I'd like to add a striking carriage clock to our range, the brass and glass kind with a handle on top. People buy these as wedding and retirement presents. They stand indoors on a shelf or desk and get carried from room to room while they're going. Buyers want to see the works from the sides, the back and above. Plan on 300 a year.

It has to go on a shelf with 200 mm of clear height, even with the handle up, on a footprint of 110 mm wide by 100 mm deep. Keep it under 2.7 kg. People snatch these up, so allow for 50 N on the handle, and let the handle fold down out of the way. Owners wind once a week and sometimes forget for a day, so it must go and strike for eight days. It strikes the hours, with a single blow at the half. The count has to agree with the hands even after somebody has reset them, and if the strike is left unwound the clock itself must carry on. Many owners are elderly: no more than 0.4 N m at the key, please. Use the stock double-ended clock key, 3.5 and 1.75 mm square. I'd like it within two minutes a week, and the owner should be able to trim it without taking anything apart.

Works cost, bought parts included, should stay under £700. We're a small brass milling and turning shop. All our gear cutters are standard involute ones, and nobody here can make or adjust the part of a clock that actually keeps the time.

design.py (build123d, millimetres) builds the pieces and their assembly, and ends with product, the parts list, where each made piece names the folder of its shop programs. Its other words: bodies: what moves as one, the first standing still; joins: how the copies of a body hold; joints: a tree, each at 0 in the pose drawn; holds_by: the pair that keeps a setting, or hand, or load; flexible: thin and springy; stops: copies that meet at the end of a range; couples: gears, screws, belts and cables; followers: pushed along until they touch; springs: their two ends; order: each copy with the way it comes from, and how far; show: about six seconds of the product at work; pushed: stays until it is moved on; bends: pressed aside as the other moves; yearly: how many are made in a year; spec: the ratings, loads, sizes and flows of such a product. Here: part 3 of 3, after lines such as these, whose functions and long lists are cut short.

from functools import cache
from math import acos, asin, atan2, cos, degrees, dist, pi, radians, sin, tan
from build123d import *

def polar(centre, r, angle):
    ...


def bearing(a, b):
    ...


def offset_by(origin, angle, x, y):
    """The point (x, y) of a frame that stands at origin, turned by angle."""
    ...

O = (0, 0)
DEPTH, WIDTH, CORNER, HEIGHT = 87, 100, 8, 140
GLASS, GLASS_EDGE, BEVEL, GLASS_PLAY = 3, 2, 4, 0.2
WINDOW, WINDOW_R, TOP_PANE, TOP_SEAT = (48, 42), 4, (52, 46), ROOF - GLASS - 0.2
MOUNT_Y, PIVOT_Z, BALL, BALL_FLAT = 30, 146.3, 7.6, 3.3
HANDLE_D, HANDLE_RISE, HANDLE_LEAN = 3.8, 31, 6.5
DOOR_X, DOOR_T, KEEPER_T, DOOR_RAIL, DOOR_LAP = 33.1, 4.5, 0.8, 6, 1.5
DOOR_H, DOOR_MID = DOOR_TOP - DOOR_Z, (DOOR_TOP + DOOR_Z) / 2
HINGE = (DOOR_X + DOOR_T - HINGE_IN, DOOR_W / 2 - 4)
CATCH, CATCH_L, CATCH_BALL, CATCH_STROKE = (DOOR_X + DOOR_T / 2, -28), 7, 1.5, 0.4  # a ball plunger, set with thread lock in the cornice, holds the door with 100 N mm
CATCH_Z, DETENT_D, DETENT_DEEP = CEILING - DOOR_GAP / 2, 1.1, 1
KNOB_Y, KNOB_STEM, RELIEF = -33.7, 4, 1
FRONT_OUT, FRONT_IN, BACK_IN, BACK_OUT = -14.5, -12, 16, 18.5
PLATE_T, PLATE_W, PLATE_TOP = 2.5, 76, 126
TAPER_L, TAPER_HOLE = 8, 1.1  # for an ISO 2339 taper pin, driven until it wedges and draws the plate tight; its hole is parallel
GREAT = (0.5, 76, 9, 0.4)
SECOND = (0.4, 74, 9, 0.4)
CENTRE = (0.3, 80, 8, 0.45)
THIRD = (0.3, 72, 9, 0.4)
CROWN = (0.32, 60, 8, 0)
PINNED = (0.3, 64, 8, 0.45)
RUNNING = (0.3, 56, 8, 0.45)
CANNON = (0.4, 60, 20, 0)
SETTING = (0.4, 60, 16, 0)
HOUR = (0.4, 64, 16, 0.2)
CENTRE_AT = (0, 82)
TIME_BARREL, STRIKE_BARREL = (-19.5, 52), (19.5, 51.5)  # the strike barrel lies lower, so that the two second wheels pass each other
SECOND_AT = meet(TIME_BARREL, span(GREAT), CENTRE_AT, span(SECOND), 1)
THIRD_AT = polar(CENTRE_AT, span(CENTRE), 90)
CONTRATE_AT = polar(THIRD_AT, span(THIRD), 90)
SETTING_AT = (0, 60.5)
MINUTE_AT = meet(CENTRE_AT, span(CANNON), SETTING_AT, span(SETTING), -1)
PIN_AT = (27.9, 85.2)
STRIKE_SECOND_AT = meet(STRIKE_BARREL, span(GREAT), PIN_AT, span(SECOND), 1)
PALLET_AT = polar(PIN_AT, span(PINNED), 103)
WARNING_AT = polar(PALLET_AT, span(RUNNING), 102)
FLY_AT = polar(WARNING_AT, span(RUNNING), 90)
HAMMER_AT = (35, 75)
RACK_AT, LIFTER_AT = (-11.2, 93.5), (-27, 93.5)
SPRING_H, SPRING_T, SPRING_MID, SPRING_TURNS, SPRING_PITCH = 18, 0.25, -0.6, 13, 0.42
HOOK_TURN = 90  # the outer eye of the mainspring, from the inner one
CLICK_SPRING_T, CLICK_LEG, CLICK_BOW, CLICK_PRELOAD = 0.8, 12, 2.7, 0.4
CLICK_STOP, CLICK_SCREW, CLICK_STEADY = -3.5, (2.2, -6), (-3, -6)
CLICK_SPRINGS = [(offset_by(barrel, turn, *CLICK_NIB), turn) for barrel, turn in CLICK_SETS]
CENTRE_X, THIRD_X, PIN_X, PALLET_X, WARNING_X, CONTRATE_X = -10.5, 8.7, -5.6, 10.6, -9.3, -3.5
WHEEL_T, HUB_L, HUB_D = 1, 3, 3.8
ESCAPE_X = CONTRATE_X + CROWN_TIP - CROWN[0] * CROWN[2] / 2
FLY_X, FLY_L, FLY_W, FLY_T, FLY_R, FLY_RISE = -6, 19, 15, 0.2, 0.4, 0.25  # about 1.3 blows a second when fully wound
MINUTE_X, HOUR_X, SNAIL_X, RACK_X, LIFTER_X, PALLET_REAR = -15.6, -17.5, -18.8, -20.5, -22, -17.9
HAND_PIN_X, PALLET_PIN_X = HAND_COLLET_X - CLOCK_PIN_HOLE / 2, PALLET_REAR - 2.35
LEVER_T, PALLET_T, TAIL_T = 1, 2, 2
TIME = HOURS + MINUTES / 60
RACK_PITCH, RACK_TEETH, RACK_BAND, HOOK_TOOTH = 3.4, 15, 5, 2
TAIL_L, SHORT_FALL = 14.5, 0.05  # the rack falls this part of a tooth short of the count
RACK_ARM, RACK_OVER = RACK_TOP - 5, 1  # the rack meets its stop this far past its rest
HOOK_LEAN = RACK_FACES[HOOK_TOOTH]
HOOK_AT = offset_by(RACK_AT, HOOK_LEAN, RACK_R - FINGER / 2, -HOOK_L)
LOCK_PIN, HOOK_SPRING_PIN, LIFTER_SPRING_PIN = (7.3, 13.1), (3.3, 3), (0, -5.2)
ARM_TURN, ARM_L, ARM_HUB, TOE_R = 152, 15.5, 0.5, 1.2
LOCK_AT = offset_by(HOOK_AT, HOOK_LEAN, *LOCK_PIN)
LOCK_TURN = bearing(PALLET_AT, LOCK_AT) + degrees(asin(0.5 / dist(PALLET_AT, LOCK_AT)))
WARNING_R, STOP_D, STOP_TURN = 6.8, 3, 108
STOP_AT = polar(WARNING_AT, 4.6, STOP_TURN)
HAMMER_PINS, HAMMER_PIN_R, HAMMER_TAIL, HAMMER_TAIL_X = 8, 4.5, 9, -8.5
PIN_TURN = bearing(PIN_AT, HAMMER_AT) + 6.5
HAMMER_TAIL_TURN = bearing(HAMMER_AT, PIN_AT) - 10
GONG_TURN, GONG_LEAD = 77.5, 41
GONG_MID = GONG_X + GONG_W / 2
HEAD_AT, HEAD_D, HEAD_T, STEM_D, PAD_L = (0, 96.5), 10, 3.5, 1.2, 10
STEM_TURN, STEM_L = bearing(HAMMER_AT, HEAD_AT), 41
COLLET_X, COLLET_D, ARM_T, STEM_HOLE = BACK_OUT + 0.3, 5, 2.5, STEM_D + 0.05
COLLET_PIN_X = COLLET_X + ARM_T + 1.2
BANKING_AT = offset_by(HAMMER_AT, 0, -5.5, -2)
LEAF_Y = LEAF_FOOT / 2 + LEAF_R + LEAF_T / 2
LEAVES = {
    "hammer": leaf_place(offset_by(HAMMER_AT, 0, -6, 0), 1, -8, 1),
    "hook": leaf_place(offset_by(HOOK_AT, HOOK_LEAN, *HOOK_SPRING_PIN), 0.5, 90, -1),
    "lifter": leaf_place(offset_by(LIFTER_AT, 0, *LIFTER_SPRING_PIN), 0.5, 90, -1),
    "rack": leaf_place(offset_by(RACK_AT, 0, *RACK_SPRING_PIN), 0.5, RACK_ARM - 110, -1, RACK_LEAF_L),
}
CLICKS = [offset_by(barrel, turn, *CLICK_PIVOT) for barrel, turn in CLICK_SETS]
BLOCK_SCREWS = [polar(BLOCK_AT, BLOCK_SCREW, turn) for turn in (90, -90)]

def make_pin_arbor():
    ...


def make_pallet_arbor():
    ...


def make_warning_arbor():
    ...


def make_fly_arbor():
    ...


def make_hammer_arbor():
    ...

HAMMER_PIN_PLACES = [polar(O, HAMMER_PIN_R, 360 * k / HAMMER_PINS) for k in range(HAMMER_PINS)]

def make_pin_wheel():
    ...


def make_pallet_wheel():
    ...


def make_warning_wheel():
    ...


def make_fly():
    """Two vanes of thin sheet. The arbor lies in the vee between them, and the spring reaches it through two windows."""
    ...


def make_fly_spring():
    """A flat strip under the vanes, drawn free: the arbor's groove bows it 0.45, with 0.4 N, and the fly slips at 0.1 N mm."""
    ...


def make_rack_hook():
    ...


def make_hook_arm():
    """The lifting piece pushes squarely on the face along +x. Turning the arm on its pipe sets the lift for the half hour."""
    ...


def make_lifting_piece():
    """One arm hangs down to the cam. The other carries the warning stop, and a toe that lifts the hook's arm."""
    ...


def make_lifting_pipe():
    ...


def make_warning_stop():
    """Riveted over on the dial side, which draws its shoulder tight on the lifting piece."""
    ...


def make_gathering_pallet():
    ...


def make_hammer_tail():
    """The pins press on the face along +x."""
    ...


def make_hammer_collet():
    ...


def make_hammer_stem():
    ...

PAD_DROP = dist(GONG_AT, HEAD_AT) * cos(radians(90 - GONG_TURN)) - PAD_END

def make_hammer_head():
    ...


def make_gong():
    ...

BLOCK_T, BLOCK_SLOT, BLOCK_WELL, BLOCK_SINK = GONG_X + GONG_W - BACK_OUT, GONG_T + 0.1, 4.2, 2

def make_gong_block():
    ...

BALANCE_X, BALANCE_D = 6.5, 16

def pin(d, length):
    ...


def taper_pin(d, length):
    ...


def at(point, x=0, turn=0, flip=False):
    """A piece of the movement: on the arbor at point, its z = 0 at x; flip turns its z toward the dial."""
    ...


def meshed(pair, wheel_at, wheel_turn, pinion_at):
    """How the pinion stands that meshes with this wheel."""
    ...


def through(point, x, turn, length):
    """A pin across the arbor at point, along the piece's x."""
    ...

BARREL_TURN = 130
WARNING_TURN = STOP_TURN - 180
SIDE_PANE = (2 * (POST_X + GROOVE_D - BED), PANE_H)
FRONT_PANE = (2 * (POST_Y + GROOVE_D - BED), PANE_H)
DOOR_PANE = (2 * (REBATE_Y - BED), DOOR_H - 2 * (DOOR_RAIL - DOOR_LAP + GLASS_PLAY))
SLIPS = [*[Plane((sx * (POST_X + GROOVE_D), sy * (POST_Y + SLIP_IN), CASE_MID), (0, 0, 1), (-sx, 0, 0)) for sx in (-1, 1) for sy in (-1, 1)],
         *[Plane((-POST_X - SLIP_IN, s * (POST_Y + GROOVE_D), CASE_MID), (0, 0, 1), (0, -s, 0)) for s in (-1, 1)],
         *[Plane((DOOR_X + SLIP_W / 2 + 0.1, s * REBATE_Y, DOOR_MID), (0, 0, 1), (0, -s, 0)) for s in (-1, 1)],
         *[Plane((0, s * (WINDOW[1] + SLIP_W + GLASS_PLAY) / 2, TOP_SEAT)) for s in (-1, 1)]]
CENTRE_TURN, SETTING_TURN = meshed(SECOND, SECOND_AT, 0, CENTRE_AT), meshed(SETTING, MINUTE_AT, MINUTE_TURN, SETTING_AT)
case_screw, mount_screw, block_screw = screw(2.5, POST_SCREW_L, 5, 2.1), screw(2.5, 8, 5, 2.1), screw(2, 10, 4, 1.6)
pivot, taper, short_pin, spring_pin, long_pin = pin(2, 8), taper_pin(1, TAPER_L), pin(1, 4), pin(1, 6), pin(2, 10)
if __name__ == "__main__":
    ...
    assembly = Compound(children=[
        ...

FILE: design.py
        at(HOOK_AT, RACK_X - LEVER_T, HOOK_LEAN) * make_rack_hook(),  # Rack hook-1
        at(HOOK_AT, LIFTER_X - LEVER_T, ARM_TURN) * make_hook_arm(),  # Hook arm-1
        at(LOCK_AT, RACK_X - LEVER_T) * short_pin,  # Lock pin-1

        at(offset_by(HOOK_AT, HOOK_LEAN, *HOOK_SPRING_PIN), RACK_X - LEVER_T) * spring_pin,  # Hook spring pin-1
        at(LIFTER_AT) * make_lifting_pipe(),  # Lifting pipe-1
        at(LIFTER_AT, LIFTER_X - LEVER_T) * make_lifting_piece(),  # Lifting piece-1
        at(offset_by(LIFTER_AT, 0, *LIFTER_SPRING_PIN), LIFTER_X - 1.2) * pin(1, 8),  # Lifting spring pin-1
        at(STOP_AT, 0, STOP_TURN - 90) * make_warning_stop(),  # Warning stop-1

        at(PIN_AT, 0, meshed(SECOND, STRIKE_SECOND_AT, 0, PIN_AT)) * make_pin_arbor(),  # Pin arbor-1

        at(PIN_AT, PIN_X, PIN_TURN) * make_pin_wheel(),  # Pin wheel-1
        *[at(offset_by(PIN_AT, PIN_TURN, *p), PIN_X + WHEEL_T - 4) * short_pin for p in HAMMER_PIN_PLACES],  # Hammer pin
        at(PALLET_AT, 0, LOCK_TURN) * make_pallet_arbor(),  # Pallet arbor-1
        at(PALLET_AT, PALLET_X, flip=True) * make_pallet_wheel(),  # Pallet wheel-1
        at(PALLET_AT, PALLET_REAR - PALLET_T, LOCK_TURN) * make_gathering_pallet(),  # Gathering pallet-1
        through(PALLET_AT, PALLET_PIN_X, LOCK_TURN, 3) * taper_pin(0.62, 3),  # Pallet pin-1
        at(WARNING_AT, 0, meshed(RUNNING, PALLET_AT, 0, WARNING_AT)) * make_warning_arbor(),  # Warning arbor-1
        at(WARNING_AT, WARNING_X, WARNING_TURN) * make_warning_wheel(),  # Warning wheel-1
        at(polar(WARNING_AT, WARNING_R, WARNING_TURN), WARNING_X + WHEEL_T - 3) * pin(0.8, 3),  # Warning pin-1
        at(FLY_AT, 0, meshed(RUNNING, WARNING_AT, WARNING_TURN, FLY_AT)) * make_fly_arbor(),  # Fly arbor-1
        at(FLY_AT, FLY_X) * make_fly(),  # Fly-1
        at(FLY_AT, FLY_X + FLY_L / 2) * Location((0, FLY_RISE - FLY_T / 2, 0), (90, 0, 0)) * make_fly_spring(),  # Fly spring-1
        at(HAMMER_AT) * make_hammer_arbor(),  # Hammer arbor-1
        at(HAMMER_AT, HAMMER_TAIL_X, HAMMER_TAIL_TURN) * make_hammer_tail(),  # Hammer tail-1
        at(HAMMER_AT, COLLET_X) * make_hammer_collet(),  # Hammer collet-1
        through(HAMMER_AT, COLLET_PIN_X, 0, COLLET_D) * pin(0.8, COLLET_D),  # Collet pin-1
        at(polar(HAMMER_AT, -COLLET_D / 2, STEM_TURN), GONG_MID, STEM_TURN) * Rotation(0, 90, 0) * make_hammer_stem(),  # Hammer stem-1
        at(HEAD_AT, GONG_MID) * make_hammer_head(),  # Hammer head-1
        at(polar(HEAD_AT, -PAD_DROP, GONG_TURN), GONG_MID, GONG_TURN) * Rotation(0, 90, 0) * long_pin,  # Hammer pad-1
        at(BANKING_AT, BACK_IN) * pin(2, 6),  # Banking pin-1
        at(O, GONG_MID) * make_gong(),  # Gong-1
        at(O, BACK_OUT) * make_gong_block(),  # Gong block-1
        *[at(p, BACK_OUT + BLOCK_T - BLOCK_SINK) * block_screw for p in BLOCK_SCREWS],  # Block screw
    ])


# ---- The product
def made(material, finish, *names, **more):
    return {name: {"folder": name.lower().replace(" ", "_"), "material": material, "finish": finish, **more} for name in names}


def copies(name, *numbers):
    return [f"{name}-{n}" for n in numbers]


def thread(male, d, start, end):
    return {"male": male, "d": d, "pitch": {1.6: 0.35, 2: 0.4, 2.5: 0.45, 3: 0.5}[d], "from": start, "to": end}


def slotted(d, length, kind="cheese head screw ISO 1207"):
    return {"bought": f"slotted {kind} M{d} x {length}", "material": "stainless steel 304", "finish": "stainless steel", "threads": [thread(True, d, [0, 0, 0], [0, 0, -length])]}


def hinge(name, point, x=0, **more):
    return {"name": name, "type": "hinge", "on": "case", "moves": name, "at": [x, *point], "axis": [1, 0, 0], **more}


def mesh(follows, drive, ratio, *between):
    return {"follows": follows, "drive": drive, "ratio": ratio, "between": list(between)}


def step_up(pair):
    return -pair[1] / pair[2]


def put(*names, way=(1, 0, 0), travel=45):
    return {"put": list(names), "from": list(way), "travel": travel}


def group(name, first, *steps):
    return {"group": name, "steps": [{"put": [first]}, *steps]}


def toward(turn):
    return (0, *polar(O, 1, turn))


def slid(name, point, turn):
    """An arbor that is moved into mesh with the pallet arbor from the side, and then dropped into its pivot hole."""
    return {"put": [name], "path": [[2.45, 0, 0], [0, *polar(O, 0.7, bearing(PALLET_AT, point))], [0, *polar(O, 12.5, turn)], [40, 0, 0]]}


def barrel_steps(n):
    return [group(f"hooked arbor {n}", f"Barrel arbor-{n}", put(f"Arbor hook-{n}", way=toward(BARREL_TURN), travel=10)),
            group(f"barrel {n}", f"Barrel-{n}", {"put": [f"Barrel hook-{n}"], "path": [[0, *polar(O, -6, BARREL_TURN + HOOK_TURN)], [-20, 0, 0]]},
                  put(f"@hooked arbor {n}", way=DIAL), {"put": [f"Mainspring-{n}"], "in_place": "wound"}, put(f"Barrel lid-{n}", way=DIAL)),
            group(f"second {n}", f"Second arbor-{n}", put(f"Second wheel-{n}"))]


DIAL, ABOVE, BELOW, NEAR, FAR = (-1, 0, 0), (0, 0, 1), (0, 0, -1), (0, -1, 0), (0, 1, 0)
BRASS, STEEL = "brass C360", "free-cutting steel 11SMnPb30"
PLATFORM_UNIT = {"bought": "platform lever escapement 37 x 22, 11 jewels, 18000 beats, pinion to order: 8 leaves, module 0.32, 30 degrees", "material": BRASS}
CATCH_UNIT = {"bought": "ball plunger M3 x 7, slot, steel, 1.5 to 3 N"}
POSTS = ["Front post-1", "Front post-2", "Shut post-1", "Hinge post-1"]
SLIP_SEATS = POSTS + POSTS[:2] + 2 * ["Door frame-1"] + 2 * ["Cornice-1"]
HAMMER_PIN_COPIES = copies("Hammer pin", *range(1, HAMMER_PINS + 1))
HOUR_TURN = 360 / (step_up(GREAT) * step_up(SECOND))  # of a barrel; 8 days are 2.8 turns
WARNED, RELEASED, NOON = ((hour + minute / 60 - TIME) * HOUR_TURN for hour, minute in ((2, 59), (3, 1), (11, 59)))
BLOW = HOUR_TURN / HAMMER_PINS
HOOK_UNLOCKED, HOOK_CLEAR, HOOK_UP = -4.5, -7.1, -8.8  # lifted for the half hour, over the rack's teeth, and for the hour

product = {
    "name": "Striking carriage clock",
    "yearly": 300,
    "pieces": {  # the case and the plates are gilt, and look like polished brass
        **made(BRASS, "brass", "Base", "Front post", "Hinge post", "Shut post", "Cornice", "Top plate", "Handle mount", "Door keeper",
               "Front plate", "Back plate", "Upper pillar", "Lower pillar", "Dial foot", "Dial plate", "Barrel", "Barrel lid", "Ratchet", "Ratchet cock",
               "Second wheel", "Centre wheel", "Third wheel", "Contrate wheel", "Pin wheel", "Pallet wheel", "Warning wheel", "End plate",
               "Cannon pinion", "Minute wheel", "Minute pinion", "Lifting cam", "Setting pinion", "Hour pipe", "Hour wheel", "Snail", "Hour bush", "Minute bush", "Hand collet",
               "Lever pipe", "Lifting pipe", "Rack", "Rack hook", "Hook arm", "Lifting piece", "Hammer tail", "Hammer collet", "Hammer head", "Gong block"),
        **made(BRASS, "brass", "Door frame", threads=[thread(False, 2, [KNOB_Y, 0, 0], [KNOB_Y, 0, DOOR_T])]),
        **made(BRASS, "brass", "Knob", threads=[thread(True, 2, [0, 0, -RELIEF], [0, 0, -KNOB_STEM])]),
        **made("brass CC754S", "brass", "Handle"),
        **made(BRASS, "white paint", "Dial"),
        **made(STEEL, "steel", "Barrel arbor", "Arbor hook", "Setting arbor", "Hammer arbor", "Click", "Click stud", "Stud", "Tail pin"),
        **made("mild steel S235", "steel", "Barrel hook", "Warning stop", set=True),
        **made("steel C45", "steel", "Second arbor", "Centre arbor", "Third arbor", "Contrate arbor", "Pin arbor", "Pallet arbor", "Warning arbor", "Fly arbor",
               "Gathering pallet", "Hammer stem"),
        **made("brass C260", "brass", "Fly"),
        **made("spring steel", "blackened steel", "Hour hand", "Minute hand", "Gong", "Friction spring"),
        **made("spring steel", "blackened steel", "Click spring", flexible=True),
        **made("stainless spring steel 301", "stainless steel", "Leaf spring", "Rack spring", flexible=True),
        **made("phosphor bronze", "bronze", "Rack tail", "Fly spring", flexible=True),
        **made("cork", "cork", "Glass slip"),
        **{name: {"bought": f"bevelled clock glass {w:.1f} x {h:.1f} x {GLASS}", "material": "glass", "finish": "clear"}
           for name, (w, h) in {"Side pane": SIDE_PANE, "Front pane": FRONT_PANE, "Door pane": DOOR_PANE, "Top pane": TOP_PANE}.items()},
        "Mainspring": {"bought": f"hole-end clock mainspring {SPRING_H} x {SPRING_T} x 720 for a barrel of 28", "material": "spring steel", "finish": "blackened steel", "flexible": True},
        "Platform": {**PLATFORM_UNIT, "finish": "brass"}, "Escape wheel": {**PLATFORM_UNIT, "finish": "steel"}, "Balance": {**PLATFORM_UNIT, "finish": "brass"},
        "Catch": {**CATCH_UNIT, "material": "mild steel", "finish": "blackened steel", "threads": [thread(True, 3, [0, 0, -CATCH_L], [0, 0, 0])]},
        "Catch ball": {**CATCH_UNIT, "material": "hardened steel", "finish": "hardened steel"},
        "Depthing screw": {"bought": "ISO4026 M1.6x3"}, "Lock nut": {"bought": "ISO4032 M1.6"},
        "Case screw": {"bought": "ISO7045 M2.5x12"}, "Mount screw": {"bought": "ISO7045 M2.5x8"}, "Block screw": {"bought": "ISO7045 M2x10"},
        "Spring screw": slotted(2, 3), "End plate screw": slotted(2, 4), "Dial screw": slotted(2, 5), "Cock screw": slotted(2, 6),
        "Leaf screw": slotted(2, 2.5, "pan head screw ISO 1580"),  # it ends within the plate, clear of the wheel and the barrel behind
        "Keeper screw": slotted(1.6, 3), "Platform screw": slotted(1.6, 5),
        **{name: {"bought": f"ISO2338 {size}"} for name, size in {
            "Pivot pin": "2x8", "Door pivot pin": "1.5x8", "Hammer pad": "2x10", "Rack stop": "2x10", "Banking pin": "2x6", "Hammer pin": "1x4", "Lock pin": "1x4", "Steady pin": "1x4",
            "Hook spring pin": "1x6", "Rack spring pin": "1x6", "Lifting spring pin": "1x8", "Warning pin": "0.8x3", "Collet pin": "0.8x5",
            "Stud pin": "0.6x4", "Setting pin": "0.6x4"}.items()},
        **{name: {"bought": f"brass clock pin 0.6, taper 1 in 50, cut to {length}", "material": "brass C260", "finish": "brass"} for name, length in (("Hand pin", 4), ("Pallet pin", 3))},
        "Cross pin": {"bought": f"taper pin ISO 2339 1 x {TAPER_L}", "material": STEEL, "finish": "steel"},
        "Washer": {"bought": "plain washer ISO 7089 M1.6, 1.7 x 4 x 0.3", "material": "mild steel", "finish": "zinc steel"}, "Wave washer": {"bought": "DIN137 M2"},
    },
    "bodies": {
        "case": ["Base-1"],
        "handle": ["Handle-1", *copies("Pivot pin", 1, 2)],
        "door": ["Door frame-1", "Door pane-1", "Door keeper-1", "Knob-1", *copies("Keeper screw", 1, 2, 3, 4), *copies("Door pivot pin", 1, 2), *copies("Glass slip", 7, 8)],
        "catch": ["Catch ball-1"],
        **{f"{train} {body}": [f"{name}-{n}" for name in names] for n, train in ((1, "time"), (2, "strike")) for body, names in {
            "barrel": ("Barrel", "Barrel lid", "Barrel hook", "Mainspring"), "winding": ("Barrel arbor", "Arbor hook", "Ratchet"), "click": ("Click",),
            "second": ("Second arbor", "Second wheel")}.items()},
        "centre": ["Centre arbor-1", "Centre wheel-1", "Cannon pinion-1", "Minute bush-1", "Minute hand-1", "Friction spring-1", "Hand collet-1", "Hand pin-1"],
        "third": ["Third arbor-1", "Third wheel-1"],
        "contrate": ["Contrate arbor-1", "Contrate wheel-1"],
        "escape": ["Escape wheel-1"],
        "balance": ["Balance-1"],
        "minute": ["Minute wheel-1", "Minute pinion-1", "Lifting cam-1"],
        "setting": ["Setting arbor-1", "Setting pinion-1", "Setting pin-1"],
        "hour": ["Hour pipe-1", "Hour wheel-1", "Snail-1", "Hour bush-1", "Hour hand-1"],
        "lifter": ["Lifting piece-1", "Lifting pipe-1", "Warning stop-1", "Lifting spring pin-1"],
        "hook": ["Rack hook-1", "Hook arm-1", "Lever pipe-2", "Lock pin-1", "Hook spring pin-1"],
        "rack": ["Rack-1", "Lever pipe-1", "Rack tail-1", "Tail pin-1", "Rack spring pin-1"],
        "pin wheel": ["Pin arbor-1", "Pin wheel-1", *HAMMER_PIN_COPIES],
        "pallet": ["Pallet arbor-1", "Pallet wheel-1", "Gathering pallet-1", "Pallet pin-1"],
        "warning": ["Warning arbor-1", "Warning wheel-1", "Warning pin-1"],
        "fly": ["Fly arbor-1"],
        "vanes": ["Fly-1", "Fly spring-1"],
        "hammer": [f"Hammer {name}-1" for name in ("arbor", "tail", "collet", "stem", "head", "pad")] + ["Collet pin-1"],
    },
    "joins": [
        *[[a, b, "press"] for b, pressed in {
            "Handle-1": copies("Pivot pin", 1, 2), "Door frame-1": copies("Door pivot pin", 1, 2),
            **{post: copies("Steady pin", n, n + 4) for n, post in enumerate(POSTS, 1)},
            "Back plate-1": ["Banking pin-1", *copies("Click stud", 1, 2), *copies("Steady pin", 9, 10)],
            "Front plate-1": copies("Lower pillar", 1, 2) + copies("Upper pillar", 1, 2) + copies("Stud", 1, 2, 3, 4) + ["Rack stop-1"],
            **{f"Stud-{n}": [f"Stud pin-{n}"] for n in (1, 2, 3, 4)},
            **{post: [f"Cross pin-{n}"] for n, post in enumerate(copies("Lower pillar", 1, 2) + copies("Upper pillar", 1, 2) + copies("Dial foot", 1, 2, 3, 4), 1)},
            **{f"Barrel-{n}": [f"Barrel lid-{n}"] for n in (1, 2)},
            **{f"Barrel arbor-{n}": [f"Arbor hook-{n}"] for n in (1, 2)},
            **{f"Second arbor-{n}": [f"Second wheel-{n}"] for n in (1, 2)},
            "Centre arbor-1": ["Centre wheel-1", "Hand pin-1"], "Third arbor-1": ["Third wheel-1"], "Contrate arbor-1": ["Contrate wheel-1"],
            "Minute pinion-1": ["Minute wheel-1", "Lifting cam-1"], "Setting pin-1": ["Setting arbor-1", "Setting pinion-1"],
            "Hour pipe-1": ["Hour wheel-1", "Snail-1", "Hour bush-1"], "Rack-1": ["Lever pipe-1", "Rack spring pin-1"],
            "Lifting piece-1": ["Lifting pipe-1", "Lifting spring pin-1"],
            "Rack hook-1": ["Lever pipe-2", "Lock pin-1", "Hook spring pin-1"], "Hook arm-1": ["Lever pipe-2"],
            "Pin wheel-1": ["Pin arbor-1", *HAMMER_PIN_COPIES], "Pallet arbor-1": ["Pallet wheel-1", "Pallet pin-1"],
            "Warning wheel-1": ["Warning arbor-1", "Warning pin-1"],
            "Hammer arbor-1": ["Hammer tail-1"], "Collet pin-1": ["Hammer arbor-1", "Hammer collet-1"], "Hammer head-1": ["Hammer pad-1"]}.items() for a in pressed],
        *[[f"Barrel hook-{n}", f"Barrel-{n}", "stake"] for n in (1, 2)], ["Warning stop-1", "Lifting piece-1", "stake"],
        *[[f"Glass slip-{n}", seat, "glue"] for n, seat in enumerate(SLIP_SEATS, 1)],
        ["Hammer stem-1", "Hammer collet-1", "solder"], ["Hammer stem-1", "Hammer head-1", "solder"], ["Gong-1", "Gong block-1", "solder"],
        ["Hour hand-1", "Hour bush-1", "solder"], ["Minute hand-1", "Minute bush-1", "solder"],
        # soft solder: the tail in a jig that sets the count, the fly's spring at one end only
        ["Rack tail-1", "Rack-1", "solder"], ["Tail pin-1", "Rack tail-1", "solder"], ["Fly spring-1", "Fly-1", "solder"],
    ],
    "joints": [
        {"name": "handle", "type": "hinge", "on": "case", "moves": "handle", "at": [0, 0, PIVOT_Z], "axis": [0, 1, 0], "range": [-94 - HANDLE_LEAN, 94 - HANDLE_LEAN],
         "holds_by": ["Wave washer-1", "Handle-1"]},
        {"name": "door", "type": "hinge", "on": "case", "moves": "door", "at": [*HINGE, DOOR_MID], "axis": [0, 0, 1], "range": [0, 125], "holds_by": ["Catch ball-1", "Door frame-1"]},
        {"name": "catch", "type": "slide", "on": "case", "moves": "catch", "at": [*CATCH, CATCH_Z], "axis": [0, 0, 1], "range": [0, CATCH_STROKE]},
        # the winding arbors turn one way only, for 8 turns; the clicks stop the other
        hinge("time winding", TIME_BARREL, holds_by=["Click-1", "Ratchet-1"]), hinge("time click", CLICKS[0], 20, range=[-7.5, 0]),
        hinge("strike winding", STRIKE_BARREL, holds_by=["Click-2", "Ratchet-2"]), hinge("strike click", CLICKS[1], 20, range=[-7.5, 0]),
        hinge("time barrel", TIME_BARREL), hinge("time second", SECOND_AT), hinge("centre", CENTRE_AT), hinge("third", THIRD_AT), hinge("contrate", CONTRATE_AT),
        {"name": "escape", "type": "hinge", "on": "case", "moves": "escape", "at": [ESCAPE_X, 0, PLATE_TOP], "axis": [0, 0, 1]},
        {"name": "balance", "type": "hinge", "on": "case", "moves": "balance", "at": [BALANCE_X, 0, PLATE_TOP + 4], "axis": [0, 0, 1]},
        hinge("minute", MINUTE_AT, -20), hinge("setting", SETTING_AT), hinge("hour", CENTRE_AT, -20),
        hinge("lifter", LIFTER_AT, -20, range=[0, 3.3]), hinge("hook", HOOK_AT, -20, range=[-9.5, 0]),
        hinge("rack", RACK_AT, -20, range=[(SHORT_FALL - 12) * RACK_PITCH, RACK_OVER], after={"time barrel": NOON}, holds_by=["Rack hook-1", "Rack-1"]),
        # the hook's lock pin holds this train by the gathering pallet, the warning stop by the warning pin
        hinge("strike barrel", STRIKE_BARREL, after={"hook": HOOK_UNLOCKED}), hinge("strike second", STRIKE_SECOND_AT), hinge("pin wheel", PIN_AT), hinge("pallet", PALLET_AT),
        hinge("warning", WARNING_AT), hinge("fly", FLY_AT), hinge("hammer", HAMMER_AT, range=[-10, 0]),
        hinge("vanes", FLY_AT, on="fly", holds_by=["Fly spring-1", "Fly arbor-1"]),  # they run on when the train locks
    ],
    "couples": [
        mesh("time second", "time barrel", step_up(GREAT), "Second arbor-1", "Barrel-1"),
        mesh("centre", "time second", step_up(SECOND), "Centre arbor-1", "Second wheel-1"),
        mesh("third", "centre", step_up(CENTRE), "Third arbor-1", "Centre wheel-1"),
        mesh("contrate", "third", step_up(THIRD), "Contrate arbor-1", "Third wheel-1"),
        mesh("escape", "contrate", step_up(CROWN), "Escape wheel-1", "Contrate wheel-1"),
        mesh("minute", "centre", 1 / step_up(CANNON), "Minute wheel-1", "Cannon pinion-1"),
        mesh("setting", "minute", step_up(SETTING), "Setting pinion-1", "Minute wheel-1"),
        mesh("hour", "minute", 1 / step_up(HOUR), "Hour wheel-1", "Minute pinion-1"),
        mesh("strike second", "strike barrel", step_up(GREAT), "Second arbor-2", "Barrel-2"),
        mesh("pin wheel", "strike second", step_up(SECOND), "Pin arbor-1", "Second wheel-2"),
        mesh("pallet", "pin wheel", step_up(PINNED), "Pallet arbor-1", "Pin wheel-1"),
        mesh("warning", "pallet", step_up(RUNNING), "Warning arbor-1", "Pallet wheel-1"),
        mesh("fly", "warning", step_up(RUNNING), "Fly arbor-1", "Warning wheel-1"),
    ],
    "followers": [
        {"joint": "catch", "between": ["Catch ball-1", "Door frame-1", "Door keeper-1"], "toward": -1},
        {"joint": "time click", "between": ["Click-1", "Ratchet-1"], "toward": 1},
        {"joint": "strike click", "between": ["Click-2", "Ratchet-2"], "toward": 1},
        {"joint": "lifter", "between": ["Lifting piece-1", "Lifting cam-1"], "toward": -1},
        {"joint": "hook", "between": ["Hook arm-1", "Lifting piece-1"], "toward": 1},
        {"joint": "rack", "between": ["Rack-1", "Gathering pallet-1"], "pushed": True},
        {"joint": "hammer", "between": ["Hammer tail-1", *HAMMER_PIN_COPIES], "toward": 1},
    ],
    "stops": [
        {"joint": "door", "at": 0, "between": ["Door keeper-1", "Shut post-1"]},
        {"joint": "lifter", "at": 0, "between": ["Warning stop-1", "Front plate-1"]},
        {"joint": "rack", "at": RACK_OVER, "between": ["Rack-1", "Rack stop-1"]},
        {"joint": "hammer", "at": 0, "between": ["Hammer collet-1", "Banking pin-1"]},
    ],

    # from and to are each blade's root and tip; it presses across that line, not along it
    "springs": [
        *[{"copy": copy, "from": ["case", [x, *offset_by(screw_at, turn, 0, side * LEAF_Y)]], "to": [body, [x, *tip]]}
          for copy, (body, (screw_at, turn, side, tip)) in zip([*copies("Leaf spring", 1, 2, 3), "Rack spring-1"], LEAVES.items()) for x in [BACK_OUT + 2 if side > 0 else FRONT_OUT - 2]],
        *[{"copy": f"Click spring-{n}", "from": ["case", [x, *offset_by(nib, turn, *CLICK_SCREW)]], "to": [body, [x, *nib]]}
          for n, (body, (nib, turn)) in enumerate(zip(("time click", "strike click"), CLICK_SPRINGS), 1) for x in [BACK_OUT + CLICK_SPRING_T / 2]],
    ],
    "bends": [["Mainspring-1", "Arbor hook-1"], ["Mainspring-2", "Arbor hook-2"]],
    "order": [
        *barrel_steps(1), *barrel_steps(2),
        group("centre", "Centre arbor-1", put("Centre wheel-1", way=DIAL)),
        group("third", "Third arbor-1", put("Third wheel-1")),
        group("contrate", "Contrate arbor-1", put("Contrate wheel-1", way=DIAL)),
        group("pin wheel", "Pin wheel-1", put(*HAMMER_PIN_COPIES, way=DIAL), put("Pin arbor-1")),
        group("pallet", "Pallet arbor-1", put("Pallet wheel-1")),
        group("warning", "Warning wheel-1", put("Warning pin-1", way=DIAL), put("Warning arbor-1")),
        group("fly", "Fly-1", put("Fly spring-1", way=NEAR, travel=20), put("Fly arbor-1", way=DIAL)),
        group("hammer arbor", "Hammer arbor-1", put("Hammer tail-1", way=DIAL)),
        group("hammer", "Hammer collet-1", put("Hammer stem-1", way=toward(STEM_TURN)), put("Hammer head-1", way=toward(STEM_TURN)), put("Hammer pad-1", way=toward(GONG_TURN + 180))),
        group("gong", "Gong block-1", put("Gong-1")),
        group("minute", "Minute pinion-1", put("Minute wheel-1"), put("Lifting cam-1", way=DIAL)),
        group("hour", "Hour pipe-1", put("Hour wheel-1"), put("Snail-1", way=DIAL)),
        group("cannon", "Cannon pinion-1", put("@hour", way=DIAL)),
        group("hour hand", "Hour bush-1", put("Hour hand-1", way=DIAL)),
        group("minute hand", "Minute bush-1", put("Minute hand-1", way=DIAL)),
        group("tail", "Rack tail-1", put("Tail pin-1", way=DIAL)),
        group("rack", "Rack-1", put("@tail"), put("Lever pipe-1", "Rack spring pin-1")),
        group("hook", "Rack hook-1", put("Lever pipe-2", "Lock pin-1", "Hook spring pin-1"), put("Hook arm-1", way=DIAL)),
        group("lifter", "Lifting piece-1", put("Lifting pipe-1", "Warning stop-1", "Lifting spring pin-1")),
        group("dial", "Dial plate-1", put(*copies("Dial foot", 1, 2, 3, 4)), put("Dial-1", way=DIAL), put(*copies("Dial screw", 1, 2, 3, 4), way=DIAL)),
        group("back plate", "Back plate-1", put("Banking pin-1", *copies("Steady pin", 9, 10), *copies("Click", 1, 2)), put(*copies("Click stud", 1, 2))),
        group("movement", "Front plate-1", put(*copies("Lower pillar", 1, 2), *copies("Upper pillar", 1, 2)), put(*copies("Stud", 1, 2, 3, 4), "Rack stop-1", way=DIAL),
              # the hour wheel slides in between minute wheel and cam, and the centre arbor goes through it
              put("@minute", way=DIAL), put("Stud pin-1", way=NEAR, travel=6), put("@cannon", way=toward(bearing(MINUTE_AT, CENTRE_AT)), travel=75), put("@centre", travel=55),
              put("@pallet"), put("@hammer arbor"), slid("@pin wheel", PIN_AT, -155), slid("@warning", WARNING_AT, 120), put("@fly"),
              put("@contrate"), put("@third"), put("@barrel 1"), put("@barrel 2"), put("Setting arbor-1", travel=55), put("@second 1"), put("@second 2"),
              put("@back plate"), put("Cross pin-1", "Cross pin-3", way=NEAR, travel=15), put("Cross pin-2", "Cross pin-4", way=FAR, travel=15),
              put(*copies("Ratchet", 1, 2), "End plate-1"), put(*copies("Ratchet cock", 1, 2)), put("@hammer"), put("Collet pin-1", way=FAR, travel=10),
              put("Leaf spring-1", *copies("Click spring", 1, 2)), put(*copies("Cock screw", 1, 2), *copies("Spring screw", 1, 2), "Leaf screw-1", "End plate screw-1"),
              put("Depthing screw-1"), put("Lock nut-1"), put("@gong"), put(*copies("Block screw", 1, 2)),
              put(*copies("Leaf spring", 2, 3), "Rack spring-1", way=DIAL), put(*copies("Leaf screw", 2, 3, 4), way=DIAL),
              *[put(name, way=DIAL) for name in ("Setting pinion-1", "Gathering pallet-1")],
              put("Setting pin-1", way=toward(SETTING_TURN), travel=6), put("Pallet pin-1", way=toward(LOCK_TURN), travel=6),
              *[put(name, way=DIAL) for name in ("@rack", "@hook", "@lifter")],
              put(*copies("Stud pin", 2, 3, 4), way=NEAR, travel=6), put("@dial", way=DIAL),
              put("Cross pin-5", "Cross pin-7", way=NEAR, travel=15), put("Cross pin-6", "Cross pin-8", way=FAR, travel=15),
              *[put(name, way=DIAL) for name in ("@hour hand", "@minute hand", "Friction spring-1", "Hand collet-1")],
              put("Hand pin-1", way=toward(CENTRE_TURN), travel=10),
              put("Platform-1", "Escape wheel-1", "Balance-1", way=ABOVE), put(*copies("Platform screw", 1, 2, 3, 4), way=ABOVE)),
        group("door", "Door frame-1", put(*copies("Glass slip", 7, 8), way=DIAL), put("Door pane-1", way=DIAL), put("Door keeper-1", way=DIAL), put(*copies("Keeper screw", 1, 2, 3, 4), way=DIAL), put("Knob-1"),
              put("Door pivot pin-1", way=BELOW), put("Door pivot pin-2", way=ABOVE)),
        group("handle", "Handle-1", put("Pivot pin-1", way=NEAR), put("Pivot pin-2", way=FAR), put("Wave washer-1", way=NEAR), put("Wave washer-2", way=FAR),
              put("Handle mount-1", way=NEAR), put("Handle mount-2", way=FAR)),
        *[group(f"post {n}", post, put(f"Steady pin-{n}", way=BELOW), put(f"Steady pin-{n + 4}", way=ABOVE),
                *[put(f"Glass slip-{k}", way=tuple(SLIPS[k - 1].z_dir)) for k, seat in enumerate(SLIP_SEATS, 1) if seat == post]) for n, post in enumerate(POSTS, 1)],
        group("base", "Base-1", put("@movement", way=ABOVE), put(*copies("Case screw", 9, 10, 11, 12), way=BELOW)),
        {"put": ["Cornice-1"]}, put("Catch-1", "Catch ball-1", way=ABOVE), put(*[f"@post {n}" for n in (1, 2, 3, 4)], way=BELOW), put(*copies("Case screw", 1, 2, 3, 4), way=ABOVE),
        put(*copies("Glass slip", 9, 10), way=ABOVE), put("Top pane-1", way=ABOVE), put("Top plate-1", way=ABOVE), put("@handle", way=ABOVE),
        put(*copies("Mount screw", 1, 2), way=BELOW, travel=120),
        # from here the case stands on its top: panes, door and washer rest in it until the base, with the movement, closes it
        put(*copies("Side pane", 1, 2), "Front pane-1", way=BELOW, travel=120), put("@door", way=BELOW, travel=120), put("Washer-1", way=BELOW),
        put("@base", way=BELOW, travel=130), put(*copies("Case screw", 5, 6, 7, 8), way=BELOW),
    ],
    "spec": {"size": [DEPTH, WIDTH, 181], "grams": 2400,
             "loads": [{"on": "Handle-1", "newtons": 50, "way": [0, 0, 1]}, {"joint": "time winding", "newton_metres": 0.35}]},
    "show": [
        {"move": {"door": 120, "time barrel": WARNED, "balance": 270}, "seconds": 2.2, "steady": True},
        {"move": {"rack": (SHORT_FALL - 3) * RACK_PITCH, "hook": HOOK_UP, "balance": -270}, "seconds": 0.3},
        {"move": {"time barrel": RELEASED, "hook": HOOK_UP, "balance": 270}, "seconds": 0.3, "steady": True},
        {"move": {"strike barrel": 3 * BLOW, "hook": HOOK_CLEAR, "balance": -270}, "seconds": 3, "steady": True},
        {"move": {"hook": 0, "balance": 270}, "seconds": 0.2},
    ],
}
